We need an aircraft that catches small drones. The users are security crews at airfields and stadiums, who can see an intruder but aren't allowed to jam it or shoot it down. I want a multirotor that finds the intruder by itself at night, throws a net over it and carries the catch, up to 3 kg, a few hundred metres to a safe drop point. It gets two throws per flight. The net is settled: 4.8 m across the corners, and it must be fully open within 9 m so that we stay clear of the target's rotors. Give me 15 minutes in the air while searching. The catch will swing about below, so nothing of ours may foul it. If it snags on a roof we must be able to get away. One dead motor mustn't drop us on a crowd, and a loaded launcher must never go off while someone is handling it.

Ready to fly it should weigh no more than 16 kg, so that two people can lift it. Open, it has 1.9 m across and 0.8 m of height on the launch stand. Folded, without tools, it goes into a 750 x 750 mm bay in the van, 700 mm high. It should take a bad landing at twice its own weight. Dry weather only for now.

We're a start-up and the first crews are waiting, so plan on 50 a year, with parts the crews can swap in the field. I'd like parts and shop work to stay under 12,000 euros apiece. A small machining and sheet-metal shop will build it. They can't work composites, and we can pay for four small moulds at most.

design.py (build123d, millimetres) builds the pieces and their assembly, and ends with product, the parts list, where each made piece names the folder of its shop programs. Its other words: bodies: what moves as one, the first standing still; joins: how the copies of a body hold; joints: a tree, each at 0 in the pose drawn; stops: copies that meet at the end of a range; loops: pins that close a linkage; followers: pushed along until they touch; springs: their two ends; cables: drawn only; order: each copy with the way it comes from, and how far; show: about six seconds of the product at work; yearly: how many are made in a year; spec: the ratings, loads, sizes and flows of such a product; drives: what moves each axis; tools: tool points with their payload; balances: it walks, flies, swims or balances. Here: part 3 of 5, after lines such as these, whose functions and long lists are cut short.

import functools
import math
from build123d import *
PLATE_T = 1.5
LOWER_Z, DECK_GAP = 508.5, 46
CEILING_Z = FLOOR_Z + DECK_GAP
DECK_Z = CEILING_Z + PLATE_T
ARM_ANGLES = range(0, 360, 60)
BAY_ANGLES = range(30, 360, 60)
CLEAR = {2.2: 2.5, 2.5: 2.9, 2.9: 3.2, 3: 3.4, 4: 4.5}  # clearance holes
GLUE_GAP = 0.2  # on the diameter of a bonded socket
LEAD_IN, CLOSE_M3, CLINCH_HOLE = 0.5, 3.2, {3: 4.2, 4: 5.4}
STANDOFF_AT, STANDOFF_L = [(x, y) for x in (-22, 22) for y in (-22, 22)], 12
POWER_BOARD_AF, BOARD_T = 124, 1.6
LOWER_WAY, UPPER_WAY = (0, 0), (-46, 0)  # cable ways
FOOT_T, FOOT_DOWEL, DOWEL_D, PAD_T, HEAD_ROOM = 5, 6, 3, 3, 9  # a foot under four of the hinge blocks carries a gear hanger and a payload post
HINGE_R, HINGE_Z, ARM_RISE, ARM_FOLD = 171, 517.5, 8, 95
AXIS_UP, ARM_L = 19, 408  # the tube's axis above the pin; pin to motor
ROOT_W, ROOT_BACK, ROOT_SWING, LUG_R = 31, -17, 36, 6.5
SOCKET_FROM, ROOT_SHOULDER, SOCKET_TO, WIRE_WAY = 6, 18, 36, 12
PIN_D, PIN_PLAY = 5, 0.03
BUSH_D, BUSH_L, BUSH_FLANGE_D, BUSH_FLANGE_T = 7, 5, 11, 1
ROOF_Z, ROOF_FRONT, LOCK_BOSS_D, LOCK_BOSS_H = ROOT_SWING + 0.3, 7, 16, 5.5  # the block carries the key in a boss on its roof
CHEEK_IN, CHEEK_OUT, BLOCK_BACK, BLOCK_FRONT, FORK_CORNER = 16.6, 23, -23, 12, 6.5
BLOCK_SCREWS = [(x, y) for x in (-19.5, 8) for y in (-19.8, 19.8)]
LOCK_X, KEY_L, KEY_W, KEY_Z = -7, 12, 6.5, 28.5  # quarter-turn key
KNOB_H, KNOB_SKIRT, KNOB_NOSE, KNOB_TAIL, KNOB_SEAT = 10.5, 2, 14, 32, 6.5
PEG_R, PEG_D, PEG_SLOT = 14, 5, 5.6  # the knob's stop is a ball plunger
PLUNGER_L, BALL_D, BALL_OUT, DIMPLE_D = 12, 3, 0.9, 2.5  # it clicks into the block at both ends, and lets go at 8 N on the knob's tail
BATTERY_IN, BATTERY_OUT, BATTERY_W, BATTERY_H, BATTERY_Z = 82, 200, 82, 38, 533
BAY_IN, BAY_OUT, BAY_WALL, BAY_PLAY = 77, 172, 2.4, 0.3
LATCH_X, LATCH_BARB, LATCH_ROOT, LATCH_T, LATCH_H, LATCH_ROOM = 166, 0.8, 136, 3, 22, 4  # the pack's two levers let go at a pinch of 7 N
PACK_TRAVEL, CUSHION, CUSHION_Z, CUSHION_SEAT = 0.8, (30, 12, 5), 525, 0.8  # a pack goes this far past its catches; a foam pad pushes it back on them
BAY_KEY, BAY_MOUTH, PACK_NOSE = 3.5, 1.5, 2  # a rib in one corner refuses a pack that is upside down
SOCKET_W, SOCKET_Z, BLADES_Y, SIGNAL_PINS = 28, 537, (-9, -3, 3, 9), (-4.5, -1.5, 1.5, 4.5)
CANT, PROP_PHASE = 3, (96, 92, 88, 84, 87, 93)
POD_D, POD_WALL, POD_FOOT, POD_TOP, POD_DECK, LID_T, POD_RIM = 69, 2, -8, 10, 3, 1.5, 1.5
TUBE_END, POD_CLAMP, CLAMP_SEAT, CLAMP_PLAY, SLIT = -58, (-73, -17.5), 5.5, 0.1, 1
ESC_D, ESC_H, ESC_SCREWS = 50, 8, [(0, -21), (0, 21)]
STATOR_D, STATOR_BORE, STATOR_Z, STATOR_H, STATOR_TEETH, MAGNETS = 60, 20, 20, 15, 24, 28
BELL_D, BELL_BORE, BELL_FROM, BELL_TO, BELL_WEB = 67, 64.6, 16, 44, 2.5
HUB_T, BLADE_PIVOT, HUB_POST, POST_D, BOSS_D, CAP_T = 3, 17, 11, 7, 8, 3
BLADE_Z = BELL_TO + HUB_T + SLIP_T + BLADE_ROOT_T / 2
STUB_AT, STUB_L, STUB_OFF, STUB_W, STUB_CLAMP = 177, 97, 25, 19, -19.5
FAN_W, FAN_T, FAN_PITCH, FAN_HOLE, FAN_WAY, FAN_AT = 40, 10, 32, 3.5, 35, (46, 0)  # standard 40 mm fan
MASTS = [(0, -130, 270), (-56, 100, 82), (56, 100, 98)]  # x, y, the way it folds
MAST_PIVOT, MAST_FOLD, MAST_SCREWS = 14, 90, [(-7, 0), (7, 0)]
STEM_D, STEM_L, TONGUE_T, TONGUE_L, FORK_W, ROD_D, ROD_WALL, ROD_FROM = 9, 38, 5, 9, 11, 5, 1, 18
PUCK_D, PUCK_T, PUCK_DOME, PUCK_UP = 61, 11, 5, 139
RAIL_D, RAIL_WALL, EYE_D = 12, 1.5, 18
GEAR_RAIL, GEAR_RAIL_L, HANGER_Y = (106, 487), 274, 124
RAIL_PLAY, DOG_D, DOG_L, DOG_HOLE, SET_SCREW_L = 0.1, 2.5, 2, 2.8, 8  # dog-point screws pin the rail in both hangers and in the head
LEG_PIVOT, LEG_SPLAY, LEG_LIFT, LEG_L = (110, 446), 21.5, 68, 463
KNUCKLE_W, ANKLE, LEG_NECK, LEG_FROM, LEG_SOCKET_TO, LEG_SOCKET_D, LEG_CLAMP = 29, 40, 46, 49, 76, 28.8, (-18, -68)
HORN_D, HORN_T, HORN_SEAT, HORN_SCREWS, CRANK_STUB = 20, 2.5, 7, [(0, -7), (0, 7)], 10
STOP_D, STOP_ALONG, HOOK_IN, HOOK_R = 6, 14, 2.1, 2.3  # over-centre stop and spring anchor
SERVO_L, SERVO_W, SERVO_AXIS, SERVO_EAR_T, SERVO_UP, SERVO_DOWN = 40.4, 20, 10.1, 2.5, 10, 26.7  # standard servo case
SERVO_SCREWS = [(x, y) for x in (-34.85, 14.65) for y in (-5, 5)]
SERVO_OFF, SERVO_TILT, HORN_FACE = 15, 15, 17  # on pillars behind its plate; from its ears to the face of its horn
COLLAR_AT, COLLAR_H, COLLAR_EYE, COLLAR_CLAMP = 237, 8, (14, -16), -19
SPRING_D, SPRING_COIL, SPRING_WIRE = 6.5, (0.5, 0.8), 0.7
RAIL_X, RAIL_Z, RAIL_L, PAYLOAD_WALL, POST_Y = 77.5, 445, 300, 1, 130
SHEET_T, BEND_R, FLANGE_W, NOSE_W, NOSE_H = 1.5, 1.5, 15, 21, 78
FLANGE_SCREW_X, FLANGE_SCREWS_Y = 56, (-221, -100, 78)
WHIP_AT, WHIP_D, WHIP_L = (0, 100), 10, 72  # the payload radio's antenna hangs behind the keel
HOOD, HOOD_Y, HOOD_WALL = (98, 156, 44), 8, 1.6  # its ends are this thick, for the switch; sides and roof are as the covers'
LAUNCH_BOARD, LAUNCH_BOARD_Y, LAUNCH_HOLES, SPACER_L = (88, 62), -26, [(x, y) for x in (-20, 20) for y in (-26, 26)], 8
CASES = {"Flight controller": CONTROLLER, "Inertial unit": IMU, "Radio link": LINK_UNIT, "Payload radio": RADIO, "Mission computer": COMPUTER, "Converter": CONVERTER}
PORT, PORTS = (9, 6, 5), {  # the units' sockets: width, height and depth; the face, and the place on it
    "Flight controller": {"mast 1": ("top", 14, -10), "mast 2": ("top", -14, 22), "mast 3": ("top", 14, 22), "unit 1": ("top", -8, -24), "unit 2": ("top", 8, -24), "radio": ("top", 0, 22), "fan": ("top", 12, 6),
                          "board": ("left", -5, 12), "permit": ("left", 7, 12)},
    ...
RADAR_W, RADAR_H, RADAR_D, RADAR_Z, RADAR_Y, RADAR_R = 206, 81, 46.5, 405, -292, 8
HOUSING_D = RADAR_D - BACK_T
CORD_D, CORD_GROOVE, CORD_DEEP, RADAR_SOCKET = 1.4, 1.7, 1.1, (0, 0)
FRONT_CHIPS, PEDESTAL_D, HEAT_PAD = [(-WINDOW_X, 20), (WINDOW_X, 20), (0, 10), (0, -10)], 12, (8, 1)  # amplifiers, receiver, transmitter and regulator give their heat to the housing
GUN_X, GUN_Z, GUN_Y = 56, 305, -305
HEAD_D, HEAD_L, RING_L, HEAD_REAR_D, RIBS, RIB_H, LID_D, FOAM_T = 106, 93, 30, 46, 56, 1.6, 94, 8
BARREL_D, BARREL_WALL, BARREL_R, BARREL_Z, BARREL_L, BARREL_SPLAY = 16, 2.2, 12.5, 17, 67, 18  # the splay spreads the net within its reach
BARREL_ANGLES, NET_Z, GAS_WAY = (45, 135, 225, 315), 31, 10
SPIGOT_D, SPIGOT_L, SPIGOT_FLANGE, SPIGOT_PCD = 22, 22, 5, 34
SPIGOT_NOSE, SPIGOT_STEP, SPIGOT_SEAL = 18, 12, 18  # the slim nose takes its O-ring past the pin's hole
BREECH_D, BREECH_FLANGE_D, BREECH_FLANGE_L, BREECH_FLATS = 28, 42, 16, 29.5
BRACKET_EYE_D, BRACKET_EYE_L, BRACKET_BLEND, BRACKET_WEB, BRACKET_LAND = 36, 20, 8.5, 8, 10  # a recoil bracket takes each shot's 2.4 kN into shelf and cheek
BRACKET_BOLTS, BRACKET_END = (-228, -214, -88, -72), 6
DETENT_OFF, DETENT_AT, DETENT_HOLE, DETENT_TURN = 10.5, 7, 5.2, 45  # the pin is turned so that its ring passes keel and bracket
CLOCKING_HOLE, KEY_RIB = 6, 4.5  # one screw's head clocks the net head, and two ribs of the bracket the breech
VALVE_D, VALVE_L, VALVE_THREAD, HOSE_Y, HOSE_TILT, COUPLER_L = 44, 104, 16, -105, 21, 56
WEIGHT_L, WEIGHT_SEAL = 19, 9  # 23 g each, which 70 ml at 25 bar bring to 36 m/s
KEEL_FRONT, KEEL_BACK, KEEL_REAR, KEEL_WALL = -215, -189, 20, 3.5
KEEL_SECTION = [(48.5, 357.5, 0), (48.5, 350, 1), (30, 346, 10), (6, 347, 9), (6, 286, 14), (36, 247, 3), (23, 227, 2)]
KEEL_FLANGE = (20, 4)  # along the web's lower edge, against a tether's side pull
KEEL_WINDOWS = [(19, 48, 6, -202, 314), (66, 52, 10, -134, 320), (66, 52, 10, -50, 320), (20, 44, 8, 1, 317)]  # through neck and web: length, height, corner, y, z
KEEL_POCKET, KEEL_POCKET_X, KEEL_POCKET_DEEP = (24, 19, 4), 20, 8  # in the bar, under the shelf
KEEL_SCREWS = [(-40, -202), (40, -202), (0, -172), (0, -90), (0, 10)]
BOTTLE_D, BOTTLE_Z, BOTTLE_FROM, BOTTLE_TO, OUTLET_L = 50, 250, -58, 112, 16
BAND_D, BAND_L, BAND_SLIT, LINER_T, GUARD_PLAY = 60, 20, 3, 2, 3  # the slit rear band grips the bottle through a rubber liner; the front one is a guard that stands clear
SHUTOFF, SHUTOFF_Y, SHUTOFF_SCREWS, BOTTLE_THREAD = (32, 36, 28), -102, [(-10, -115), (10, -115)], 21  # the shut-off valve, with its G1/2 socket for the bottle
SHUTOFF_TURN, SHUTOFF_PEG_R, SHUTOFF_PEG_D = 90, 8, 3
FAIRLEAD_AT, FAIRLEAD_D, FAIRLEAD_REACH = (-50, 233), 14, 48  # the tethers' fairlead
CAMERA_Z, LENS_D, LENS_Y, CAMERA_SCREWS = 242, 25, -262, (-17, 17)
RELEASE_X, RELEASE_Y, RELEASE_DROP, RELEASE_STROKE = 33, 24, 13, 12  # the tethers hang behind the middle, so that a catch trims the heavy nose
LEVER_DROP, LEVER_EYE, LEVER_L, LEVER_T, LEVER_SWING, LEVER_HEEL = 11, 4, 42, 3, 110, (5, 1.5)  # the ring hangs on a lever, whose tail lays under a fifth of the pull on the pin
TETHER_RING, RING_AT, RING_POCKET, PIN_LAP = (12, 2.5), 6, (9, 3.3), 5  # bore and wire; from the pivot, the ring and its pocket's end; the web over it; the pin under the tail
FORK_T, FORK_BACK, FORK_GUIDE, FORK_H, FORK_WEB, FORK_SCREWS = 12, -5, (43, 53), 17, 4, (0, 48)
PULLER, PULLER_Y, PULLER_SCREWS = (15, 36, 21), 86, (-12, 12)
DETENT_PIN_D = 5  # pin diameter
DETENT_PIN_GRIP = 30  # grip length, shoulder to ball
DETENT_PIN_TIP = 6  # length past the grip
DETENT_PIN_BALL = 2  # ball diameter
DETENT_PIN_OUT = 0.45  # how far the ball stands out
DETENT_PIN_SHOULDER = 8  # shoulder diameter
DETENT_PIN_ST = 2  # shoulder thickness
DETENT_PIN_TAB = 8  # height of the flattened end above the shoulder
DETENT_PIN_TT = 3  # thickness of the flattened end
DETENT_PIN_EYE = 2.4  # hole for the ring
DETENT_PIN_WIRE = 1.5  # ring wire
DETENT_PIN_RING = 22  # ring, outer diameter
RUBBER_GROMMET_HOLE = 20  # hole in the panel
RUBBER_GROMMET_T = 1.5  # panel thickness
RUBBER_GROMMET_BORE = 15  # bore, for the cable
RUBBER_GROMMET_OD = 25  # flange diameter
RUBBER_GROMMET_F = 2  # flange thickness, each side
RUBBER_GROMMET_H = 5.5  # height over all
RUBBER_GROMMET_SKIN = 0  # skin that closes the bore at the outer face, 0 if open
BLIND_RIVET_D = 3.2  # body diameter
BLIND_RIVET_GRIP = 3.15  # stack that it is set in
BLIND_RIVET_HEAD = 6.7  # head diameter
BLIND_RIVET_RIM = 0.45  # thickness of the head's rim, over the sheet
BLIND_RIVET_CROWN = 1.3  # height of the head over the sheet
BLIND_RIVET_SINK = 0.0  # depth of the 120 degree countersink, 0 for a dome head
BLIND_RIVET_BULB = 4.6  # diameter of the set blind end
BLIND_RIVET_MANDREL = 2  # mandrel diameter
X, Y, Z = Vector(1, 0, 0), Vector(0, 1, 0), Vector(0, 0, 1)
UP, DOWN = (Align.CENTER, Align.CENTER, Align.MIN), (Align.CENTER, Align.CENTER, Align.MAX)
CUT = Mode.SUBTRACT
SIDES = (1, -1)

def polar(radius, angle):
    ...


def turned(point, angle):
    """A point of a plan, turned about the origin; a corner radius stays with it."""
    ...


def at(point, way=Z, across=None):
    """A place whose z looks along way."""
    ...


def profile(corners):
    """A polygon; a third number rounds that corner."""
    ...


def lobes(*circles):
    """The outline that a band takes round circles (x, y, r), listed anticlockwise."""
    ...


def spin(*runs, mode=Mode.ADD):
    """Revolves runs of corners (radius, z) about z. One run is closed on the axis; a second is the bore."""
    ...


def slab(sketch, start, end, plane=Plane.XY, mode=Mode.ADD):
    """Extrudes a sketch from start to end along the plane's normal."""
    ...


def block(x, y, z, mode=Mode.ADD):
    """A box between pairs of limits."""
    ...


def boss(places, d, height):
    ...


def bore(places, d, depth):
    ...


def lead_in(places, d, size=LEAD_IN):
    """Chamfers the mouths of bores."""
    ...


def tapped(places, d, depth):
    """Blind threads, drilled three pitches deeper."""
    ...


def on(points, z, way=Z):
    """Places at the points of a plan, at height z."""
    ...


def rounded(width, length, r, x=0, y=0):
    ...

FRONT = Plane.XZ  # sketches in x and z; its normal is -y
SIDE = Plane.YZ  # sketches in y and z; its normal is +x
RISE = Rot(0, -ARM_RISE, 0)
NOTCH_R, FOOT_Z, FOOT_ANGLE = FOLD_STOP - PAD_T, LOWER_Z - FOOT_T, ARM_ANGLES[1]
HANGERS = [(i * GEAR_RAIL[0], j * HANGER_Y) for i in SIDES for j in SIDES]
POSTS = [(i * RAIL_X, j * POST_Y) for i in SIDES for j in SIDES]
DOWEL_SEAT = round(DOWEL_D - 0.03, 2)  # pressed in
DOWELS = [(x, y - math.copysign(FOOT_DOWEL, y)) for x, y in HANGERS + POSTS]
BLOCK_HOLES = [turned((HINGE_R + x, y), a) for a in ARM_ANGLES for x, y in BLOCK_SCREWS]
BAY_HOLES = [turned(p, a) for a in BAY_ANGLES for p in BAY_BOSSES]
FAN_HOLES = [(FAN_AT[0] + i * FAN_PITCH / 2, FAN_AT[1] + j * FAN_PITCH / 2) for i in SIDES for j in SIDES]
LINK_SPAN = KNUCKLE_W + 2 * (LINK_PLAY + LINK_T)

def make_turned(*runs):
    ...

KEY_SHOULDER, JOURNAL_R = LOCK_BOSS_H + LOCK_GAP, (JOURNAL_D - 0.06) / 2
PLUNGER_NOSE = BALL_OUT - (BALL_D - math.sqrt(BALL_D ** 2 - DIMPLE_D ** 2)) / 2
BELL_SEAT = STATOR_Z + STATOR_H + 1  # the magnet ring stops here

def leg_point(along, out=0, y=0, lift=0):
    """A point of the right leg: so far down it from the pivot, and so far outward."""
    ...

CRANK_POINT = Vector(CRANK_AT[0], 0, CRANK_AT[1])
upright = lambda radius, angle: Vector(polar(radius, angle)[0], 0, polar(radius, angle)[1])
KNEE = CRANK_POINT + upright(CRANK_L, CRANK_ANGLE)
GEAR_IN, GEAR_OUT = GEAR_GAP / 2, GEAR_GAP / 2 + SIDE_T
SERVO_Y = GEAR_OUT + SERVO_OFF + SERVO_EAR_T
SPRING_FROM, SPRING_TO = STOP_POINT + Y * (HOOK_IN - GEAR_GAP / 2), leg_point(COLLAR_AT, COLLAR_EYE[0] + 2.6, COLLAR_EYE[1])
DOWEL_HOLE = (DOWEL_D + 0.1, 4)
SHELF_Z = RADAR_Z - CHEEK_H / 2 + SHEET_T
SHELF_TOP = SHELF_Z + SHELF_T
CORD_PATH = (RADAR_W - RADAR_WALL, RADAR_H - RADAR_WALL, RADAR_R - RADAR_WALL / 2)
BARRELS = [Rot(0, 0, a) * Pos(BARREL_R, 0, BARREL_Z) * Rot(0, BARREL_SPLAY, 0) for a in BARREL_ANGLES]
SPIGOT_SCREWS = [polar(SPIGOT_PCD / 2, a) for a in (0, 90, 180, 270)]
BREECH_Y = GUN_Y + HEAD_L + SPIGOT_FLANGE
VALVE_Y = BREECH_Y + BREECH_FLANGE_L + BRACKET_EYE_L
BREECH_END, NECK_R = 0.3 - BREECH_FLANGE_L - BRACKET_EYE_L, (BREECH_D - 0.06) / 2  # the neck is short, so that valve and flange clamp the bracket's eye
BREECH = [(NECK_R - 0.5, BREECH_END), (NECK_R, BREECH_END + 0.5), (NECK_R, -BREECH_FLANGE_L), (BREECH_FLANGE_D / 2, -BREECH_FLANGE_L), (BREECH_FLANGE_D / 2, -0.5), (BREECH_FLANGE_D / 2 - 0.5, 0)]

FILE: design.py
BREECH_BORE = [(VALVE_THREAD / 2, BREECH_END), (VALVE_THREAD / 2, -SPIGOT_L - 0.5), (SPIGOT_NOSE / 2, -SPIGOT_L - 0.5), (SPIGOT_NOSE / 2, -SPIGOT_STEP - 2.5),
               (SPIGOT_NOSE / 2 + 0.7, -SPIGOT_STEP - 0.5), (SPIGOT_D / 2, -SPIGOT_STEP - 0.5), (SPIGOT_D / 2, -1.5), (SPIGOT_D / 2 + 0.6, 0)]


def make_breech():
    with BuildPart() as breech:
        spin(BREECH, BREECH_BORE)
        for j in SIDES:
            block((-30, 30), (j * BREECH_FLATS / 2, j * 30), (-BREECH_FLANGE_L, 0), CUT)
        bore([at((DETENT_OFF, 30, -DETENT_AT), Y)], DETENT_HOLE, 60)
        bore(on(SPIGOT_SCREWS[:1], 0), CLOCKING_HOLE, 3.5)
        lead_in(on(SPIGOT_SCREWS[:1], 0), CLOCKING_HOLE)
    return breech.part


WEIGHT_R = (BARREL_D - 0.4) / 2
NET_WEIGHT = [(WEIGHT_R - 0.6, 0), (WEIGHT_R, 0.6), (WEIGHT_R, WEIGHT_SEAL - 1.25), (6.3, WEIGHT_SEAL - 1.25), (6.3, WEIGHT_SEAL + 1.25), (WEIGHT_R, WEIGHT_SEAL + 1.25), (WEIGHT_R, WEIGHT_L - 7),
              (4, WEIGHT_L - 7), (4, WEIGHT_L - 3), (6.5, WEIGHT_L - 3), (6.5, WEIGHT_L - 0.4), (6.1, WEIGHT_L)]  # the net's corner cord is tied round the neck


def make_net_weight():
    return make_turned(NET_WEIGHT)


BRACKET_TOP, EYE_FRONT = SHELF_Z - SHEET_T - GUN_Z, VALVE_Y - BRACKET_EYE_L
BRACKET_DOWEL_L, BRACKET_DOWEL_DEEP = 12, 7


def make_recoil_bracket():
    """y is the aircraft's, and the gun's axis; one piece serves both sides."""
    half, top, land, key, throat = BRACKET_WEB / 2, BRACKET_TOP, BRACKET_TOP - BRACKET_LAND, BREECH_FLATS / 2 + 0.15, VALVE_D / 2 + 2
    front, rear, nose = BRACKET_BOLTS[0] - BRACKET_END, BRACKET_BOLTS[-1] + BRACKET_END, EYE_FRONT - KEY_RIB
    web = [(front, top, 1), (front, land, 1), (BRACKET_BOLTS[1] + BRACKET_END + 1, land, 6), (nose, throat, 10), (nose, 0), (VALVE_Y, 0), (VALVE_Y, throat, 3.2), (BRACKET_BOLTS[2] - BRACKET_END - 2, land, 20),
           (rear, land, 1), (rear, top, 1)]
    with BuildPart() as bracket:
        with BuildSketch(FRONT.offset(-VALVE_Y)) as eye:
            Circle(BRACKET_EYE_D / 2)
            Rectangle(BRACKET_WEB, land, align=(Align.CENTER, Align.MIN))
            fillet([v for v in eye.vertices() if 0 < v.Y < BRACKET_EYE_D / 2], BRACKET_BLEND)
        extrude(amount=VALVE_Y - nose)
        slab(profile(web), -half, half, SIDE)
        slab(profile([(VALVE_Y + 3, top - 5, 3.2), (VALVE_Y + 3, throat + 6, 3.2), (VALVE_Y + 62, top - 5.1, 3.2)]), -half, half, SIDE, CUT)
        block((-BRACKET_EYE_D, BRACKET_EYE_D), (nose, EYE_FRONT), (-key, key), CUT)
        bore([at((0, VALVE_Y, 0), Y)], BREECH_D, BRACKET_EYE_L)
        lead_in([at((0, EYE_FRONT, 0), -Y)], BREECH_D)
        bore(on([(0, y) for y in BRACKET_BOLTS], top), CLEAR[4], BRACKET_LAND)
        bore(on([(0, y) for y in FLANGE_SCREWS_Y[:2]], top), DOWEL_SEAT, 2 * BRACKET_LAND)
    return bracket.part


BOTTLE_CLAMP, SHUTOFF_TOP = (KEEL_REAR - BAND_L / 2, BOTTLE_Z - BAND_D / 2 - 4), BOTTLE_Z + SHUTOFF[2] / 2

def make_keel():
    band, (bar_y, bar_z) = BAND_D / 2, FAIRLEAD_AT
    both = lambda half: [*half, *[(-x, z, r) for x, z, r in half[::-1]]]
    guard, strap = bar_y - FAIRLEAD_D / 2, KEEL_REAR - BAND_L
    with BuildPart() as keel:
        slab(profile(both(KEEL_SECTION)), -KEEL_BACK, -KEEL_FRONT, FRONT)
        slab(profile(both([(2.5, 282, 1), (32, 246.5, 3), (22, 229, 2)])), -KEEL_BACK, -KEEL_FRONT - KEEL_WALL, FRONT, CUT)  # the camera's room
        block((-2, 2), (KEEL_BACK, KEEL_REAR), (BOTTLE_Z + band + 6, SHELF_Z))
        block((-8, 8), (KEEL_BACK, KEEL_REAR), (SHELF_Z - 3, SHELF_Z))
        for window in KEEL_WINDOWS:
            slab(rounded(*window), -10, 10, SIDE, CUT)
        for i in SIDES:
            slab(rounded(*KEEL_POCKET, i * KEEL_POCKET_X, (KEEL_FRONT + KEEL_BACK) / 2), SHELF_Z - KEEL_POCKET_DEEP, SHELF_Z, mode=CUT)
        block((-KEEL_FLANGE[0] / 2, KEEL_FLANGE[0] / 2), (SHUTOFF_Y, KEEL_REAR), (BOTTLE_Z + band + 6, BOTTLE_Z + band + 6 + KEEL_FLANGE[1]))
        for y in (guard, strap):  # two bands round the bottle
            boss([at((0, y, BOTTLE_Z), Y)], BAND_D, BAND_L)
            block((-4, 4), (y, y + BAND_L), (BOTTLE_Z, BOTTLE_Z + band + 10))
        block((-CLAMP_SEAT, CLAMP_SEAT), (BOTTLE_CLAMP[0] - 6, BOTTLE_CLAMP[0] + 6), (BOTTLE_CLAMP[1] - 4.5, BOTTLE_Z))
        for i in SIDES:  # the fairlead holds each tether under the hose; its struts bear on the shelf
            boss([at((0, bar_y, bar_z), X * i)], FAIRLEAD_D, FAIRLEAD_REACH)
            boss([at((i * FAIRLEAD_REACH, bar_y, bar_z), X * i)], FAIRLEAD_D + 6, 3)
            strut = [(band - 8, bar_z), (band + 2, bar_z), (band + 2, BOTTLE_Z + 10), (17, SHELF_Z), (0, SHELF_Z), (0, SHELF_Z - 5), (11.5, SHELF_Z - 5, 3), (band - 5, BOTTLE_Z + 10)]
            slab(profile([(i * x, *rest) for x, *rest in strut]), -bar_y - 5, -bar_y + 5, FRONT)
        bore([at((FAIRLEAD_REACH + 3, bar_y, bar_z), X)], FAIRLEAD_D - 7, 2 * FAIRLEAD_REACH + 6)
        bore([at((0, guard + BAND_L, BOTTLE_Z), Y)], BOTTLE_D + GUARD_PLAY, BAND_L)
        bore([at((0, KEEL_REAR, BOTTLE_Z), Y)], BOTTLE_D + 2 * LINER_T + CLAMP_PLAY, BAND_L)
        slab(rounded(SHUTOFF[0], 12, 3, 0, SHUTOFF_SCREWS[0][1]), SHUTOFF_TOP, SHUTOFF_TOP + 12)  # the shut-off valve's seat
        block((-4, 4), (SHUTOFF_SCREWS[0][1] - 6, SHUTOFF_Y + 8), (SHUTOFF_TOP, BOTTLE_Z + band + 10))
        bore(on(SHUTOFF_SCREWS, SHUTOFF_TOP, -Z), 5, 9.5)
        block((-BAND_SLIT / 2, BAND_SLIT / 2), (strap, KEEL_REAR), (BOTTLE_CLAMP[1] - 5, BOTTLE_Z), CUT)
        bore([at((20, *BOTTLE_CLAMP), X)], CLEAR[3], 40)
        boss(on(KEEL_SCREWS, SHELF_Z - 12), 11, 12)
        bore(on(KEEL_SCREWS, SHELF_Z), 5, 9.5)
        bore([at((0, KEEL_FRONT, CAMERA_Z), -Y)], LENS_D + 0.5, KEEL_WALL)
        bore([at((x, KEEL_FRONT, CAMERA_Z), -Y) for x in CAMERA_SCREWS], CLEAR[2.5], KEEL_WALL)
    return keel.part


LINER_GAP = math.degrees(BAND_SLIT / (BOTTLE_D / 2))


def make_bottle_liner():
    """A strip that is bonded into the band, and opens with its slit, which lies toward y."""
    r = BOTTLE_D / 2
    with BuildPart() as liner:
        revolve(Rot(0, 0, 90 + LINER_GAP / 2) * (Plane.XZ * rounded(LINER_T, BAND_L, 0, r + LINER_T / 2, BAND_L / 2)), Axis.Z, 360 - LINER_GAP)
    return liner.part


LEVER_PLAY = 0.2
FORK_THROAT = LEVER_EYE + LEVER_PLAY - LEVER_DROP  # the underside, just over the lever


def make_release_fork():
    """z = 0 lies under the shelf; y runs from the lever's pivot to the pin's guide."""
    (near, far), (finger, web), lug, r = FORK_GUIDE, RING_POCKET, -LEVER_DROP - LEVER_EYE, 2.2
    outline = [(FORK_BACK, 0), (far, 0), (far, -FORK_H, 1), (near, -FORK_H, 1), (near, -FORK_WEB, r), (finger + 9, -FORK_WEB, 4), (finger + 5, FORK_THROAT), (finger, FORK_THROAT, 0.5), (finger, -web, r),
               (LEVER_EYE, -web, r), (LEVER_EYE, lug, LEVER_EYE), (FORK_BACK, lug, LEVER_EYE)]
    with BuildPart() as fork:
        slab(profile(outline), -FORK_T / 2, FORK_T / 2, SIDE)
        block((-LEVER_T / 2 - LEVER_PLAY, LEVER_T / 2 + LEVER_PLAY), (FORK_BACK, LEVER_EYE), (lug, FORK_THROAT), CUT)
        bore([at((FORK_T / 2, 0, -LEVER_DROP), X)], DOWEL_SEAT, FORK_T)
        bore([at((0, far, -RELEASE_DROP), Y)], PIN_D, far - near)
        lead_in([at((0, far, -RELEASE_DROP), Y)], PIN_D)
        bore(on([(0, FORK_SCREWS[0])], 0), 3, -FORK_THROAT)
        tapped(on([(0, FORK_SCREWS[1])], 0), 3, 6.3)
    return fork.part


def make_release_lever():
    """The origin is the pivot; x runs to the tail, y up. Swung right down, its heel meets the fork."""
    (reach, heel), sole = LEVER_HEEL, LEVER_DROP - RELEASE_DROP + PIN_D / 2
    angle, tail = 180 - math.degrees(math.asin((LEVER_EYE + LEVER_PLAY - heel) / reach)) + LEVER_SWING, (LEVER_EYE - sole) / 2
    with BuildPart() as lever:
        slab(lobes((0, 0, LEVER_EYE), (*polar(reach, angle), heel), (LEVER_L - 2 * PIN_LAP, sole + tail, tail)), -LEVER_T / 2, LEVER_T / 2)
        slab(rounded(3 * PIN_LAP, 2 * tail, 1, LEVER_L - 1.5 * PIN_LAP, sole + tail), -LEVER_T / 2, LEVER_T / 2)
        bore(on([(0, 0)], LEVER_T), DOWEL_HOLE[0], 2 * LEVER_T)
    return lever.part


PIN_TIP, PIN_END = LEVER_L - PIN_LAP, FORK_GUIDE[1] + 1
RELEASE_PIN_L = PIN_END - PIN_TIP
RELEASE_PIN = [(PIN_D / 2 - 1, 0), ((PIN_D - PIN_PLAY) / 2, 1.5), ((PIN_D - PIN_PLAY) / 2, RELEASE_PIN_L)]


def make_release_pin():
    with BuildPart() as pin:
        spin(RELEASE_PIN)
        tapped(on([(0, 0)], RELEASE_PIN_L), 3, 6)
    return pin.part


# ================================================================ Standard parts
def hexagon(across):
    return Face(Wire.make_polygon([polar(across / math.sqrt(3), a) for a in range(0, 360, 60)]))


@functools.cache
def make_screw(name):
    """By its standard's name; the head bears on z = 0."""
    kind, size = name.split()
    d, length = (float(v) for v in size.lstrip("M").split("x"))
    r = d / 2
    with BuildPart() as screw:
        if kind == "TAPPING":
            head, high = {2.2: (2.1, 1.8), 2.9: (2.75, 2.4)}[d]
            spin([(0.2 * r, -length), (r, 0.8 * d - length), (r, 0), (head, 0), (head, 0.55 * high), (0.65 * head, high)])
            for size in ((d, 0.2 * d), (0.2 * d, d)):
                block((-size[0] / 2, size[0] / 2), (-size[1] / 2, size[1] / 2), (0.4 * high, high), CUT)
        else:
            head, high, key = {"ISO4762": {2.5: (2.25, 2.5, 2), 3: (2.75, 3, 2.5), 4: (3.5, 4, 3)}, "ISO7380": {2.5: (2.35, 1.4, 1.5), 3: (2.85, 1.65, 2), 4: (3.8, 2.2, 2.5)}}[kind][d]
            top = {"ISO4762": [(head, 0), (head, 0.9 * high), (0.9 * head, high)], "ISO7380": [(head, 0), (head, 0.15 * high), (0.78 * head, 0.66 * high), (0.42 * head, high)]}[kind]
            spin([(0.77 * r, -length), (r, 0.12 * d - length), (r, 0), *top])
            slab(hexagon(key), high - 0.45 * d, high, mode=CUT)
    return screw.part


def make_set_screw():
    """M4; its shoulder bears on z = 0, and its dog stands below."""
    top = SET_SCREW_L - DOG_L
    with BuildPart() as screw:
        spin([(DOG_D / 2 - 0.2, -DOG_L), (DOG_D / 2, 0.2 - DOG_L), (DOG_D / 2, 0), (1.55, 0), (2, 0.45), (2, top)])
        slab(hexagon(2), top - 2.5, top, mode=CUT)
    return screw.part


def make_ring(inside, outside, thick):
    with BuildPart() as ring:
        spin([(outside / 2, 0), (outside / 2, thick)], [(inside / 2, 0), (inside / 2, thick)])
    return ring.part


def make_nut(d, across, high, collar=0):
    with BuildPart() as nut:
        slab(hexagon(across), 0, high)
        if collar:
            boss(on([(0, 0)], high), across - 0.3, collar)
        bore(on([(0, 0)], high + collar), d, high + collar)
    return nut.part


def make_knurled_nut():
    return make_turned([(3, 0), (3, 3.9), (6, 3.9), (6, 6.9)], [(1.5, 0), (1.5, 6.9)])


def make_clinch_nut(d, outside, high):
    shank = CLINCH_HOLE[d] / 2
    return make_turned([(shank, -0.9), (shank, 0), (outside / 2, 0), (outside / 2, high)], [(d / 2, -0.9), (d / 2, high)])


def make_dowel(d, length, nose):
    return make_turned([(d / 2 - nose, 0), (d / 2, nose), (d / 2, length - nose), (d / 2 - nose, length)])


def make_blind_rivet_body():
    bore, back = BLIND_RIVET_MANDREL / 2, -BLIND_RIVET_GRIP
    with BuildPart() as body:
        with BuildSketch(Plane.XZ):
            with BuildLine():
                Polyline((BLIND_RIVET_HEAD / 2, BLIND_RIVET_RIM), (BLIND_RIVET_HEAD / 2, 0), (BLIND_RIVET_D / 2, -BLIND_RIVET_SINK), (BLIND_RIVET_D / 2, back))
                Spline((BLIND_RIVET_D / 2, back), (BLIND_RIVET_BULB / 2, back - 0.4 * BLIND_RIVET_D), (0.54 * BLIND_RIVET_D, back - BLIND_RIVET_D), tangents=((1, 0), (-0.2, -1)))  # swollen by the mandrel
                Polyline((0.54 * BLIND_RIVET_D, back - BLIND_RIVET_D), (bore, back - BLIND_RIVET_D), (bore, BLIND_RIVET_CROWN))
                ThreePointArc((bore, BLIND_RIVET_CROWN), (0.32 * BLIND_RIVET_HEAD, BLIND_RIVET_RIM + 0.72 * (BLIND_RIVET_CROWN - BLIND_RIVET_RIM)), (BLIND_RIVET_HEAD / 2, BLIND_RIVET_RIM))
            make_face()
        revolve(axis=Axis.Z)
    return body.part


def make_blind_rivet_mandrel():
    top, tail = 0.3 * BLIND_RIVET_CROWN, -BLIND_RIVET_GRIP - BLIND_RIVET_D
    with BuildPart() as mandrel:
        with Locations((0, 0, (top + tail) / 2)):
            Cylinder(BLIND_RIVET_MANDREL / 2, top - tail)  # broken off inside the head
        with Locations((0, 0, tail - 0.2 * BLIND_RIVET_D)):
            Cylinder(0.46 * BLIND_RIVET_D, 0.4 * BLIND_RIVET_D)
        fillet(mandrel.edges().group_by(Axis.Z)[0], 0.25 * BLIND_RIVET_D)
    return mandrel.part


def make_plunger():
    """Its nose lies on z = 0, and the ball looks along z."""
    r = PEG_D / 2
    with BuildPart() as plunger:
        spin([(r - 0.4, -PLUNGER_L), (r, 0.4 - PLUNGER_L), (r, -0.4), (r - 0.4, 0)])
        bore(on([(0, 0)], 0), BALL_D - 0.1, 0.2)
        bore(on([(0, 0)], -0.2), BALL_D + 0.1, 0.6 * PLUNGER_L)
        block((-r, r), (-0.4, 0.4), (-PLUNGER_L, 0.9 - PLUNGER_L), CUT)
    return plunger.part


def make_plunger_ball():
    with BuildPart() as ball:
        with Locations((0, 0, BALL_OUT - BALL_D / 2)):
            Sphere(BALL_D / 2)
    return ball.part


def make_heat_pad():
    with BuildPart() as pad:
        Box(HEAT_PAD[0], *HEAT_PAD, align=UP)
    return pad.part


def make_insert(d, length):
    return make_turned([(d / 2 + 0.5, -length), (d / 2 + 0.5, 0)], [(d / 2, -length), (d / 2, 0)])


def make_pillar(d, across, length):
    """A hexagon standoff, tapped above, with 6 of thread below."""
    with BuildPart() as pillar:
        slab(hexagon(across), 0, length)
        boss(on([(0, 0)], -6), d, 6)
        bore(on([(0, 0)], length), d, 6)
    return pillar.part


def make_clip(groove, outside, thick):
    with BuildPart() as clip:
        Cylinder(outside / 2, thick, align=UP)
        bore(on([(0, 0)], thick), groove, thick)
        slab(profile([(0, 0.4 * groove), (-outside, 0.6 * groove), (-outside, -0.6 * groove), (0, -0.4 * groove)]), 0, thick, mode=CUT)
    return clip.part


def make_bush(inside, outside, length, flange):
    """The flange lies above z = 0."""
    r, end = inside / 2 + 0.02, BUSH_FLANGE_T - length
    return make_turned([(outside / 2, end), (outside / 2, 0), (flange / 2, 0), (flange / 2, BUSH_FLANGE_T)], [(r, end), (r, BUSH_FLANGE_T)])


def make_wave_spring(inside, outside, sheet, high):
    """Three waves, at its working height."""
    rim = lambda d: Edge.make_spline([(*polar(d / 2, a), (high - sheet) / 2 * (1 + polar(1, 3 * a)[0])) for a in range(0, 360, 10)], periodic=True)
    with BuildPart() as spring:
        extrude(Face.make_surface_from_curves(rim(inside), rim(outside)), sheet, dir=Z)
    return spring.part


def make_rubber_grommet_grommet():
    with BuildPart() as grommet:
        with Locations((0, 0, RUBBER_GROMMET_F / 2), (0, 0, -RUBBER_GROMMET_T - RUBBER_GROMMET_F / 2)):
            Cylinder(RUBBER_GROMMET_OD / 2, RUBBER_GROMMET_F)
        fillet(grommet.edges(), 0.4 * RUBBER_GROMMET_F)
        with Locations((0, 0, -RUBBER_GROMMET_T / 2)):
            Cylinder(RUBBER_GROMMET_HOLE / 2, RUBBER_GROMMET_T)  # the groove that the panel sits in
        with Locations((0, 0, RUBBER_GROMMET_F - RUBBER_GROMMET_SKIN)):
            Cylinder(RUBBER_GROMMET_BORE / 2, RUBBER_GROMMET_H - RUBBER_GROMMET_SKIN, align=(Align.CENTER, Align.CENTER, Align.MAX), mode=Mode.SUBTRACT)
        rims = grommet.edges().filter_by(GeomType.CIRCLE).filter_by(lambda e: abs(e.radius - RUBBER_GROMMET_BORE / 2) < 0.01).sort_by(Axis.Z)
        fillet(rims[:1] if RUBBER_GROMMET_SKIN else rims, 0.2 * RUBBER_GROMMET_F)
    return grommet.part


def make_cable_bush():
    r = WIRE_WAY / 2
    return make_turned([(r, -19), (r, 0), (9, 0), (9, 1)], [(r - 1, -19), (r - 1, 1)])


def make_o_ring(inside, cord):
    with BuildPart() as ring:
        Torus((inside + cord) / 2, cord / 2)
    return ring.part


# ================================================================ Bought units
def make_stator():
    with BuildPart() as stator:
        spin([(16.5, STATOR_Z), (16.5, STATOR_Z + STATOR_H)], [(STATOR_BORE / 2, STATOR_Z), (STATOR_BORE / 2, STATOR_Z + STATOR_H)])
        r, shoe = STATOR_D / 2, 180 / STATOR_TEETH - 1.5
        tooth = [(16, -1), (r - 1.6, -1), polar(r - 1, -shoe), polar(r, -shoe), polar(r, shoe), polar(r - 1, shoe), (r - 1.6, 1), (16, 1)]
        coil = [(17.5, -2), (r - 2.2, -3.2), (r - 2.2, 3.2), (17.5, 2)]
        for corners, over in ((tooth, 0), (coil, 2.5)):
            with BuildSketch(Plane.XY.offset(STATOR_Z - over)):
                with PolarLocations(0, STATOR_TEETH):
                    Polygon(*corners, align=None)
            extrude(amount=STATOR_H + 2 * over)
    return stator.part


def make_magnet_ring():
    low, outside = STATOR_Z - 1, BELL_BORE / 2 - 0.03
    with BuildPart() as ring:
        spin([(outside, low), (outside, BELL_SEAT)], [(STATOR_D / 2 + 0.3, low), (STATOR_D / 2 + 0.3, BELL_SEAT)])
        with Locations((0, 0, low)):
            with PolarLocations(STATOR_D / 2, MAGNETS):
                Box(3, 1.2, BELL_SEAT - low, align=UP, mode=CUT)
    return ring.part


def make_motor_controller():
    with BuildPart() as esc:
        spin([(ESC_D / 2, 0), (ESC_D / 2, ESC_H - 1), (ESC_D / 2 - 1, ESC_H)])
        for k in range(-4, 5):  # its fins, open at both ends; they lie on the lid in heat paste
            block((-ESC_D / 2, ESC_D / 2), (4 * k - 1, 4 * k + 1), (0, 2.5), CUT)
        bore(on(ESC_SCREWS, 0, -Z), 2.5, 5.5)
    return esc.part


def make_battery():
    high, face, half, lever = BATTERY_Z + BATTERY_H / 2, BATTERY_OUT, BATTERY_W / 2, LATCH_H / 2
    barb = half + BAY_PLAY + LATCH_BARB
    with BuildPart() as battery:
        slab(rounded(BATTERY_W, BATTERY_H, PACK_NOSE + 0.5, 0, BATTERY_Z), BATTERY_IN, BAY_OUT + 1, SIDE)
        chamfer(battery.faces().sort_by(Axis.X)[0].edges(), PACK_NOSE)
        block((BATTERY_IN, BAY_OUT + 1), (half - BAY_KEY, half), (high - BAY_KEY, high), CUT)
        slab(rounded(BATTERY_W + 5, BATTERY_H + 4, 3, 0, BATTERY_Z), BAY_OUT + 1, face, SIDE)
        chamfer(battery.faces().sort_by(Axis.X)[-1].edges(), 1.5)
        for k in range(4):  # charge lamps
            slab(rounded(1.8, 10, 0.8, -25 + 10.3 * k, BATTERY_Z), face - 0.8, face, SIDE, CUT)
        bore([at((face, 26, BATTERY_Z), X)], 15, 1)
        boss([at((face - 1, 26, BATTERY_Z), X)], 12, 0.9)  # its button
        for j in SIDES:  # a lever in each side, with the barb between its root and its ribbed pad
            room = (j * (half - LATCH_T - LATCH_ROOM), j * (half + 3))
            block((LATCH_ROOT, face - 2), (room[0], j * (half - LATCH_T)), (BATTERY_Z - lever, BATTERY_Z + lever), CUT)
            block((face - 3, face - 2), room, (BATTERY_Z - lever, BATTERY_Z + lever), CUT)
            for i in SIDES:
                block((LATCH_ROOT, face - 2), room, (BATTERY_Z + i * lever, BATTERY_Z + i * (lever + 1)), CUT)
            slab(profile([(LATCH_X - 5, j * half), (LATCH_X - 1, j * barb), (LATCH_X, j * barb), (LATCH_X, j * half)]), BATTERY_Z - 6, BATTERY_Z + 6)
            for k in range(-2, 3):
                block((BAY_OUT + 4, face - 3), (j * (half + 1.5), room[1]), (BATTERY_Z + 3.8 * k - 0.9, BATTERY_Z + 3.8 * k + 0.9), CUT)
        for y in BLADES_Y:
            block((BATTERY_IN, BATTERY_IN + 9), (y - 0.4, y + 0.4), (SOCKET_Z + 2.5, SOCKET_Z + 11.5), CUT)
        bore([at((BATTERY_IN, y, SOCKET_Z), -X) for y in SIGNAL_PINS], 1, 7)
    return battery.part


def make_battery_socket():
    with BuildPart() as socket:
        block((BAY_IN - 0.1, BAY_IN + 3.1), (-SOCKET_W / 2, SOCKET_W / 2), (SOCKET_Z, CEILING_Z))
        for x in ((BAY_IN - 2, BAY_IN - 0.1), (BAY_IN + 3.1, BATTERY_IN)):
            block(x, (-SOCKET_W / 2 - 4, SOCKET_W / 2 + 4), (SOCKET_Z - 2, CEILING_Z))
        for y in BLADES_Y:
            block((BATTERY_IN, BATTERY_IN + 8), (y - 0.4, y + 0.4), (SOCKET_Z + 3, SOCKET_Z + 11))
        boss([at((BATTERY_IN, y, SOCKET_Z), X) for y in SIGNAL_PINS], 1, 6)
        boss([at((BAY_IN - 2, y, SOCKET_Z + 7), -X) for y in (-6, 0, 6)], 5, 3)
    return socket.part


def port(unit, name):
    """The mouth of a unit's socket; z looks out of it."""
    (width, length, high), (face, u, v) = CASES[unit], PORTS[unit][name]
    return {"top": at((u, v, high), Z, X), "left": at((-width / 2, u, v), -X, Y), "front": at((u, -length / 2, v), -Y, X), "rear": at((u, length / 2, v), Y, X)}[face]


def make_case(unit, holes=(), fins=0):
    """A cased electronic unit on z = 0."""
    width, length, high = CASES[unit]
    with BuildPart() as case:
        slab(rounded(width, length, 3), 0, high)
        chamfer(case.edges().group_by(Axis.Z)[-1], 1)
        with Locations(*[port(unit, name) for name in PORTS[unit]]):
            Box(*PORT, align=DOWN, mode=CUT)
        for k in range(fins):
            y = (k - (fins - 1) / 2) * 5
            block((-width / 2, width / 2), (y - 1.4, y + 1.4), (high - 0.2 * high, high), CUT)
        if holes:
            bore(on(holes, 0, -Z), 3, 6)
    return case.part


def make_fan():
    with BuildPart() as fan:
        slab(rounded(FAN_W, FAN_W, 3), 0, FAN_T)
        bore(on([(0, 0)], FAN_T), FAN_W - 2, FAN_T)
        boss(on([(0, 0)], 0), 19, FAN_T - 0.5)
        for angle in (0, 90):
            slab(profile([turned(p, angle) for p in ((-19.5, -1), (19.5, -1), (19.5, 1), (-19.5, 1))]), 0, 1.5)
        with Locations(*[Rot(0, 0, 360 / 7 * k) * Pos(13.2, 0, 5.8) * Rot(40, 0, 0) for k in range(7)]):
            Box(9.4, 8.5, 0.7)
        bore(on([(x - FAN_AT[0], y - FAN_AT[1]) for x, y in FAN_HOLES], FAN_T), FAN_HOLE, FAN_T)
    return fan.part


def make_satellite_antenna():
    r, t = PUCK_D / 2, PUCK_T / 2
    with BuildPart() as puck:
        spin([(4.5, -13), (5, -t - 1, 2), (r - 4, -t + 0.5, 8), (r, -2, 1.5), (r, 2, 1.5), (r - 4, t, 4), (r / 2, t + PUCK_DOME, 40), (3, t + PUCK_DOME)])
        bore(on([(0, 0)], 0), ROD_D + GLUE_GAP, 13)
        slab(rounded(9, 6, 2, r - 2), -2.5, t + 1.5)  # marks the front
    return puck.part


def make_stub_antenna():
    with BuildPart() as antenna:
        block((-6.9, 6.9), (STUB_OFF - 1.9, STUB_OFF + 1.9), (-STUB_L, -26))
    return antenna.part


def make_whip():
    """z = 0 lies under the shelf; its threaded bush stands up through it."""
    return make_turned([(WHIP_D / 2 - 1.5, -WHIP_L), (WHIP_D / 2, 3 - WHIP_L), (WHIP_D / 2, -4), (WHIP_D / 2 + 1, -4), (WHIP_D / 2 + 1, 0), (4, 0), (4, 7)])


SERVO_TOP = SERVO_UP + 1.6
SPLINE_D, SPLINE_TOP = 5.9, SERVO_TOP + 3.8  # 25-tooth servo spline


def make_servo_case():
    """z = 0 is the ears' underside; the output is on z."""
    mid = SERVO_AXIS - SERVO_L / 2
    with BuildPart() as case:
        slab(rounded(SERVO_L, SERVO_W, 1.6, mid), -SERVO_DOWN, SERVO_UP)
        slab(rounded(54.5, SERVO_W, 1.6, mid), 0, SERVO_EAR_T)
        boss(on([(0, 0)], SERVO_UP), 13, SERVO_TOP - SERVO_UP)
        bore(on([(0, 0)], SERVO_TOP), SPLINE_D + 0.1, 8)
        bore(on(SERVO_SCREWS, SERVO_EAR_T), 3.4, SERVO_EAR_T)
    return case.part


def make_servo_output():
    return make_turned([(SPLINE_D / 2, SERVO_TOP - 8), (SPLINE_D / 2, SPLINE_TOP)])


def make_servo_horn():
    with BuildPart() as horn:
        spin([(4.1, SERVO_TOP + 0.5), (4.1, HORN_FACE - HORN_T), (HORN_D / 2, HORN_FACE - HORN_T), (HORN_D / 2, HORN_FACE)])
        bore(on([(0, 0)], SPLINE_TOP), SPLINE_D, 5)
        bore(on(HORN_SCREWS, HORN_FACE), 3.2, HORN_T)
    return horn.part


SPRING_L = (SPRING_TO - SPRING_FROM).length


def make_leg_spring():
    """From the middle of one eye along z to the middle of the other."""
    wire, (start, end) = SPRING_WIRE / 2, (share * SPRING_L for share in SPRING_COIL)
    eye = HOOK_R + wire
    with BuildPart() as spring:
        with Locations(at((0, 0, 0), Y, Z * -1), at((0, 0, SPRING_L), Y, Z)):
            Torus(eye, wire)
        spin([(wire - 0.05, eye), (wire - 0.05, start - 2), (SPRING_D / 2, start), (SPRING_D / 2, end), (wire - 0.05, end + 2), (wire - 0.05, SPRING_L - eye)])
        bore(on([(0, 0)], end - 1), SPRING_D - 2 * SPRING_WIRE, end - start - 2)
    return spring.part


def make_rail_cap():
    with BuildPart() as cap:
        spin([(RAIL_D / 2 + 1, -4), (RAIL_D / 2 + 1, 2.5, 2), (2, 2.5)])
        bore(on([(0, 0)], 0), RAIL_D - 0.2, 4)
    return cap.part


def make_radar_cord():
    with BuildPart() as cord:
        sweep(Plane((0, CORD_PATH[1] / 2, 0), z_dir=X) * Face(Wire.make_circle(CORD_D / 2)), rounded(*CORD_PATH).wire(), is_frenet=False)
    return cord.part


def make_radar_socket():
    """M12 connector, mounted from inside."""
    with BuildPart() as socket:
        spin([(6, -14), (6, 0), (8, 0), (8, 2), (5, 2), (5, 8)])
        bore(on([(0, 0)], -14, -Z), 8.2, 7)
    return socket.part


def make_radar_plug():
    with BuildPart() as plug:
        spin([(3.5, -42), (5.5, -34), (5.5, -20), (7.3, -20), (7.3, -7.5)])
        bore(on([(0, 0)], -7.5), 12, 6.5)
    return plug.part


def make_toggle_switch():
    with BuildPart() as switch:
        block((-6.5, 6.5), (-4, 4), (-13, -HOOD_WALL))
        block((-5, 5), (-0.4, 0.4), (-18, -13))
        spin([(3, -HOOD_WALL), (3, 5), (1.35, 5), (1.65, 14.5, 1.2), (0.2, 14.5)])
    return switch.part


def make_safety_socket():
    with BuildPart() as socket:
        spin([(3, -14), (3, -8), (4, -8), (4, 0), (5.5, 0), (5.5, 2)])
        bore(on([(0, 0)], 2), 5.5, 9)
    return socket.part


def make_safety_plug():
    return make_turned([(2.75, -6), (2.75, 2), (5, 2), (5, 18, 2), (1, 18)])


def make_detent_pin_pin():
    up, down = (Align.CENTER, Align.CENTER, Align.MIN), (Align.CENTER, Align.CENTER, Align.MAX)
    with BuildPart() as pin:
        Cylinder(DETENT_PIN_D / 2, DETENT_PIN_ST + DETENT_PIN_TAB, align=up)
        fillet(pin.edges().sort_by(Axis.Z)[-1], 0.8)
        with Locations((DETENT_PIN_TT / 2 + DETENT_PIN_D, 0, DETENT_PIN_ST), (-DETENT_PIN_TT / 2 - DETENT_PIN_D, 0, DETENT_PIN_ST)):  # flats at the end
            Box(2 * DETENT_PIN_D, 2 * DETENT_PIN_D, DETENT_PIN_TAB, align=up, mode=Mode.SUBTRACT)
        with Locations(Location((0, 0, DETENT_PIN_ST + DETENT_PIN_TAB - DETENT_PIN_EYE / 2 - 1.5), (0, 90, 0))):
            Cylinder(DETENT_PIN_EYE / 2, 2 * DETENT_PIN_D, mode=Mode.SUBTRACT)
        Cylinder(DETENT_PIN_SHOULDER / 2, DETENT_PIN_ST, align=up)
        chamfer(pin.edges().filter_by(GeomType.CIRCLE).group_by(SortBy.RADIUS)[-1], 0.3)
        Cylinder(DETENT_PIN_D / 2, DETENT_PIN_GRIP + DETENT_PIN_TIP, align=down)
        chamfer(pin.edges().sort_by(Axis.Z)[0], 0.15 * DETENT_PIN_D)
        with Locations((DETENT_PIN_D / 2 + DETENT_PIN_OUT - DETENT_PIN_BALL / 2, 0, -DETENT_PIN_GRIP - DETENT_PIN_BALL / 2)):
            Sphere(DETENT_PIN_BALL / 2)
    return pin.part


def make_detent_pin_ring():
    with BuildPart() as ring:
        middle = DETENT_PIN_ST + DETENT_PIN_TAB - DETENT_PIN_EYE / 2 - 1.5 + (DETENT_PIN_RING - DETENT_PIN_WIRE) / 2
        with Locations(Location((0, 0, middle), (90, 0, 0))):
            Torus((DETENT_PIN_RING - DETENT_PIN_WIRE) / 2, DETENT_PIN_WIRE / 2)
    return ring.part


def make_valve():
    """z = 0 is the shoulder behind its threaded nose; the inlet looks along x."""
    r, inlet = VALVE_D / 2, VALVE_Y - HOSE_Y
    with BuildPart() as valve:
        spin([(15, -VALVE_L), (15, -80), (r - 2, -80), (r, -78), (r, -2), (r - 2, 0), (VALVE_THREAD / 2, 0), (VALVE_THREAD / 2, 10)])
        bore(on([(0, 0)], 10), GAS_WAY, 16)
        bore([at((r - 1.5, 0, inlet), -X)], 14, 3)
        bore([at((r, 0, inlet), X)], 10, 10)
    return valve.part


def make_fitting(length):
    """A hose fitting with M10 x 1 below z = 0."""
    with BuildPart() as fitting:
        spin([(5, -7), (5, 0), (5.6, 0), (5.6, length - 0.6), (5.2, length)], [(2.5, -7), (2.5, length)])
        slab(hexagon(12), 0, 6)
        bore(on([(0, 0)], 6), 5, 6)
    return fitting.part


BOTTLE_NOSE = BOTTLE_TO - SHUTOFF_Y - SHUTOFF[1] / 2
SHUTOFF_FACE = SHUTOFF[1] / 2


def make_bottle():
    """Along z, which looks forward, from its rear end; the regulator carries a gauge and a fill port."""
    r, length = BOTTLE_D / 2, BOTTLE_TO - BOTTLE_FROM
    with BuildPart() as bottle:
        spin([(4, 0), (r, 0, 20), (r, length - 2, 13), (10, length), (10, length + 3), (14, length + 3), (14, BOTTLE_NOSE), (BOTTLE_THREAD / 2, BOTTLE_NOSE), (BOTTLE_THREAD / 2, BOTTLE_NOSE + 11)])
        for i, d in zip(SIDES, (16, 8)):
            boss([at((0, 0, length + 14), X * i)], d, 22)
    return bottle.part


def make_shutoff():
    """z looks forward, y up. Shut, it closes the bottle and lets both chambers blow off."""
    width, length, high = SHUTOFF
    with BuildPart() as shutoff:
        slab(rounded(width, high, 2), -SHUTOFF_FACE, SHUTOFF_FACE)
        bore(on([(0, 0)], -SHUTOFF_FACE, -Z), BOTTLE_THREAD, 12)
        bore([at((i * width / 2, 0, SHUTOFF_Y - HOSE_Y), X * i) for i in SIDES], 10, 8)
        bore([at((x, high / 2, SHUTOFF_Y - y), Y) for x, y in SHUTOFF_SCREWS], CLEAR[4], high)
        bore(on([(0, 0)], SHUTOFF_FACE), 8.1, 8)
        slack = math.degrees(0.1 / SHUTOFF_PEG_R)
        with BuildSketch(Plane.XY.offset(SHUTOFF_FACE)):
            SlotArc(Edge.make_circle(SHUTOFF_PEG_R, start_angle=slack, end_angle=SHUTOFF_TURN - slack), SHUTOFF_PEG_D + 0.2)
        extrude(amount=-2, mode=CUT)
    return shutoff.part


def make_shutoff_knob():
    with BuildPart() as knob:
        spin([(4, SHUTOFF_FACE - 8), (4, SHUTOFF_FACE + 0.3), (12, SHUTOFF_FACE + 0.3), (12, SHUTOFF_FACE + 4)])
        slab(rounded(24, 6, 2.5), SHUTOFF_FACE + 4, SHUTOFF_FACE + 13)
        boss(on([(SHUTOFF_PEG_R, 0)], SHUTOFF_FACE - 1.7), SHUTOFF_PEG_D, 2)
    return knob.part


def make_camera():
    """z = 0 is the face that its screws draw against the keel."""
    reach = KEEL_FRONT + KEEL_WALL - LENS_Y
    with BuildPart() as camera:
        slab(rounded(42, 20, 3), -20, 0)
        spin([(LENS_D / 2 - 1, 0), (LENS_D / 2 - 1, reach - 22), (LENS_D / 2, reach - 21), (LENS_D / 2, reach - 1), (LENS_D / 2 - 1, reach)])
        spin([(6, reach - 3), (10, reach)], mode=CUT)
        bore(on([(x, 0) for x in CAMERA_SCREWS], 0), 2.5, 6)
    return camera.part


def make_net():
    """The folded net fills the room between the barrels."""
    def cross(z, reach):
        w = (BARREL_R + (z - BARREL_Z) * math.tan(math.radians(BARREL_SPLAY))) / math.sqrt(2) - 11
        return Pos(0, 0, z) * profile([turned(p, a) for a in (0, 90, 180, 270) for p in ((reach, -w, 0.9 * w), (reach, w, 0.9 * w), (w, w, 0.7 * w))])
    with BuildPart() as net:
        loft([cross(NET_Z, 29), cross(HEAD_L - FOAM_T, 42.5)], ruled=True)
    return net.part

def make_puller_case():
    width, length, high = PULLER
    with BuildPart() as case:
        slab(rounded(width, length, 2, 0, PULLER_Y), -high, 0)
        bore([at((0, PULLER_Y - length / 2, -RELEASE_DROP), -Y)], 6.1, 16 + RELEASE_STROKE)
        bore(on([(0, PULLER_Y + y) for y in PULLER_SCREWS], 0), 3, 6.5)
    return case.part


PULLER_ROD_L = PULLER_Y - PULLER[1] / 2 + 16 - PIN_END


def make_puller_rod():
    return make_turned([(1.5, -5), (1.5, 0), (3, 0), (3, PULLER_ROD_L)])


# ================================================================ Where the copies stand
def each(frames, *places):
    return [frame * (p if isinstance(p, Location) else Pos(*p)) for frame in frames for p in places]


def sided(point, way=Z, across=X):
    """A place on the right and its mirror image on the left."""
    mirrored = lambda v, i: Vector(i * Vector(v).X, Vector(v).Y, Vector(v).Z)
    return [at(mirrored(point, i), mirrored(way, i), mirrored(across, i)) for i in SIDES]


def paired(*places):
    """All of the right side, then all of the left."""
    return [pair[k] for k in (0, 1) for pair in places]


HERE = Location()
HANDS = [1, -1] * 3  # 1 turns anticlockwise, seen from above
HINGES = [Rot(0, 0, a) * Pos(HINGE_R, 0, HINGE_Z) for a in ARM_ANGLES]
AXES = each(HINGES, RISE * Pos(0, 0, AXIS_UP))
PODS = [axis * Pos(ARM_L, 0, 0) * Rot(CANT * hand, 0, 0) for axis, hand in zip(AXES, HANDS)]
ROTORS = [pod * Rot(0, 0, phase) for pod, phase in zip(PODS, PROP_PHASE)]
BLADES = each(ROTORS, *[Rot(0, 0, a) * Pos(BLADE_PIVOT, 0, BLADE_Z) for a in (0, 180)])
LOCKS = [Rot(0, 0, a) * Pos(HINGE_R + LOCK_X, 0, CEILING_Z) for a in ARM_ANGLES]
BAYS = [Rot(0, 0, a) for a in BAY_ANGLES]
STUBS = [AXES[0] * Pos(STUB_AT, 0, 0), AXES[3] * Pos(STUB_AT, 0, 0) * Rot(0, 0, 180)]
MAST_FEET = [Pos(x, y, DECK_Z + MAST_PIVOT) * Rot(0, 0, way) for x, y, way in MASTS]
LEG_UP, LEG_OUT = leg_point(0) - leg_point(1), leg_point(0, 1) - leg_point(0)
LEGS = sided(leg_point(0), LEG_UP, LEG_OUT)
TEES = [leg * Pos(0, 0, -LEG_L) * Rot(0, 0, turn) for leg, turn in zip(LEGS, (0, 180))]  # both clamps lie to the right
COLLARS = [place * Rot(flip, 0, 0) for place, flip in zip(sided(leg_point(COLLAR_AT), LEG_UP, LEG_OUT), (0, 180))]
SERVOS = sided(CRANK_POINT + Y * SERVO_Y, -Y, upright(1, SERVO_TILT))
HORNS = sided(CRANK_POINT + Y * SERVO_Y, -Y, KNEE - CRANK_POINT)
CRANKS = sided(CRANK_POINT, Y, KNEE - CRANK_POINT)
LINK_PINS = paired(*[sided(p - Y * LINK_SPAN / 2, -Y, LEG_OUT) for p in (KNEE, leg_point(ANKLE))])
LEG_PINS = sided(leg_point(0, y=-GEAR_OUT), -Y, -Z)
RADAR = at((0, RADAR_Y + HOUSING_D, RADAR_Z), -Y, X)
HEADS = [at((i * GUN_X, GUN_Y + HEAD_L, GUN_Z), -Y, X) for i in SIDES]
BREECHES = [at((i * GUN_X, BREECH_Y, GUN_Z), -Y, X) for i in SIDES]  # both lie the same way, so that a head fits either
VALVES = sided((GUN_X, VALVE_Y, GUN_Z), -Y, upright(1, HOSE_TILT))
WEIGHTS = each(HEADS, *BARRELS)
RELEASES = [Pos(i * RELEASE_X, RELEASE_Y, SHELF_Z) * Rot(0, 0, 180) for i in SIDES]
LEVERS = each(RELEASES, at((0, 0, -LEVER_DROP), X, Y))
RING_UP = LEVER_EYE - math.sqrt(TETHER_RING[0] ** 2 - LEVER_T ** 2) / 2
HOOD_REAR = HOOD_Y + HOOD[1] / 2
GEAR_RAILS = [at((i * GEAR_RAIL[0], -i * GEAR_RAIL_L / 2, GEAR_RAIL[1]), Y * i, X * i) for i in SIDES]
PAYLOAD_RAILS = sided((RAIL_X, -RAIL_L / 2, RAIL_Z), Y)
CORNERS = [(i, j) for i in SIDES for j in SIDES]
FEET = [at((0, 0, FOOT_Z + FOOT_T / 2), Z * i * j, X * i) for i, j in CORNERS]
FOOT_OF = {1: 0, 5: 1, 2: 2, 4: 3}  # the foot under an arm
EYES = [at((x, y, z), Z, X * math.copysign(1, y)) for points, z in ((HANGERS, GEAR_RAIL[1]), (POSTS, RAIL_Z)) for x, y in points]
PLUNGERS = each(LOCKS, *on([(-PEG_R, 0)], PLUNGER_NOSE, -Z))
TUBE_PLACES = each(AXES, at((SOCKET_FROM, 0, 0), X, Y))
SHUTOFF_PLACE = at((0, SHUTOFF_Y, BOTTLE_Z), -Y, X)
SPACER_TOP, LID_Z = SHELF_TOP + SPACER_L, POD_FOOT - LID_T
across = lambda x, z, y: at((x, y, z), Y * math.copysign(1, y), X)  # on a face that looks along y, away from y = 0

PLACES = {
    "Lower plate": [Pos(0, 0, LOWER_Z)], "Upper plate": [Pos(0, 0, CEILING_Z)], "Grommet": [Pos(*LOWER_WAY, LOWER_Z + PLATE_T), Pos(*UPPER_WAY, CEILING_Z + PLATE_T)],
    "Board standoff": on(STANDOFF_AT, LOWER_Z), "Power board": [Pos(0, 0, LOWER_Z + STANDOFF_L)], "Power board screw": on(STANDOFF_AT, LOWER_Z + STANDOFF_L + BOARD_T),
    "Battery bay": BAYS, "Battery socket": BAYS, "Battery": each(BAYS, (PACK_TRAVEL, 0, 0)), "Bay screw": on(BAY_HOLES, DECK_Z),
    "Pack cushion": each(BAYS, at((BAY_IN + 3 - CUSHION_SEAT, 0, CUSHION_Z), X, Y)),
    "Hinge block": HINGES, "Upper block screw": on(BLOCK_HOLES, DECK_Z),
    "Lower block screw": each(HINGES[::3], *on(BLOCK_SCREWS, LOWER_Z - HINGE_Z, -Z)), "Foot screw": each([HINGES[k] for k in FOOT_OF], *on(BLOCK_SCREWS, FOOT_Z - HINGE_Z, -Z)),
    "Frame foot": FEET, "Foot dowel": on(DOWELS, LOWER_Z - 8), "Fold pad": [Rot(0, 0, ARM_ANGLES[k]) * at((NOTCH_R, 0, FOOT_Z + FOOT_T / 2), X, Y) for k in FOOT_OF],
    "Arm root": HINGES, "Root bush": each(HINGES, *[across(0, 0, j * ROOT_W / 2) for j in SIDES]),
    "Cable bush": each(AXES, at((SOCKET_FROM, 0, 0), X, Y)), "Hinge pin": each(HINGES, across(0, 0, CHEEK_OUT)), "Hinge clip": each(HINGES, across(0, 0, -CHEEK_OUT - 0.1)),
    "Lock key": LOCKS, "Lock washer": each(LOCKS, (0, 0, LOCK_BOSS_H)), "Lock knob": each(LOCKS, (0, 0, KEY_SHOULDER)), "Knob screw": each(LOCKS, (0, 0, KEY_SHOULDER + KNOB_SEAT)),
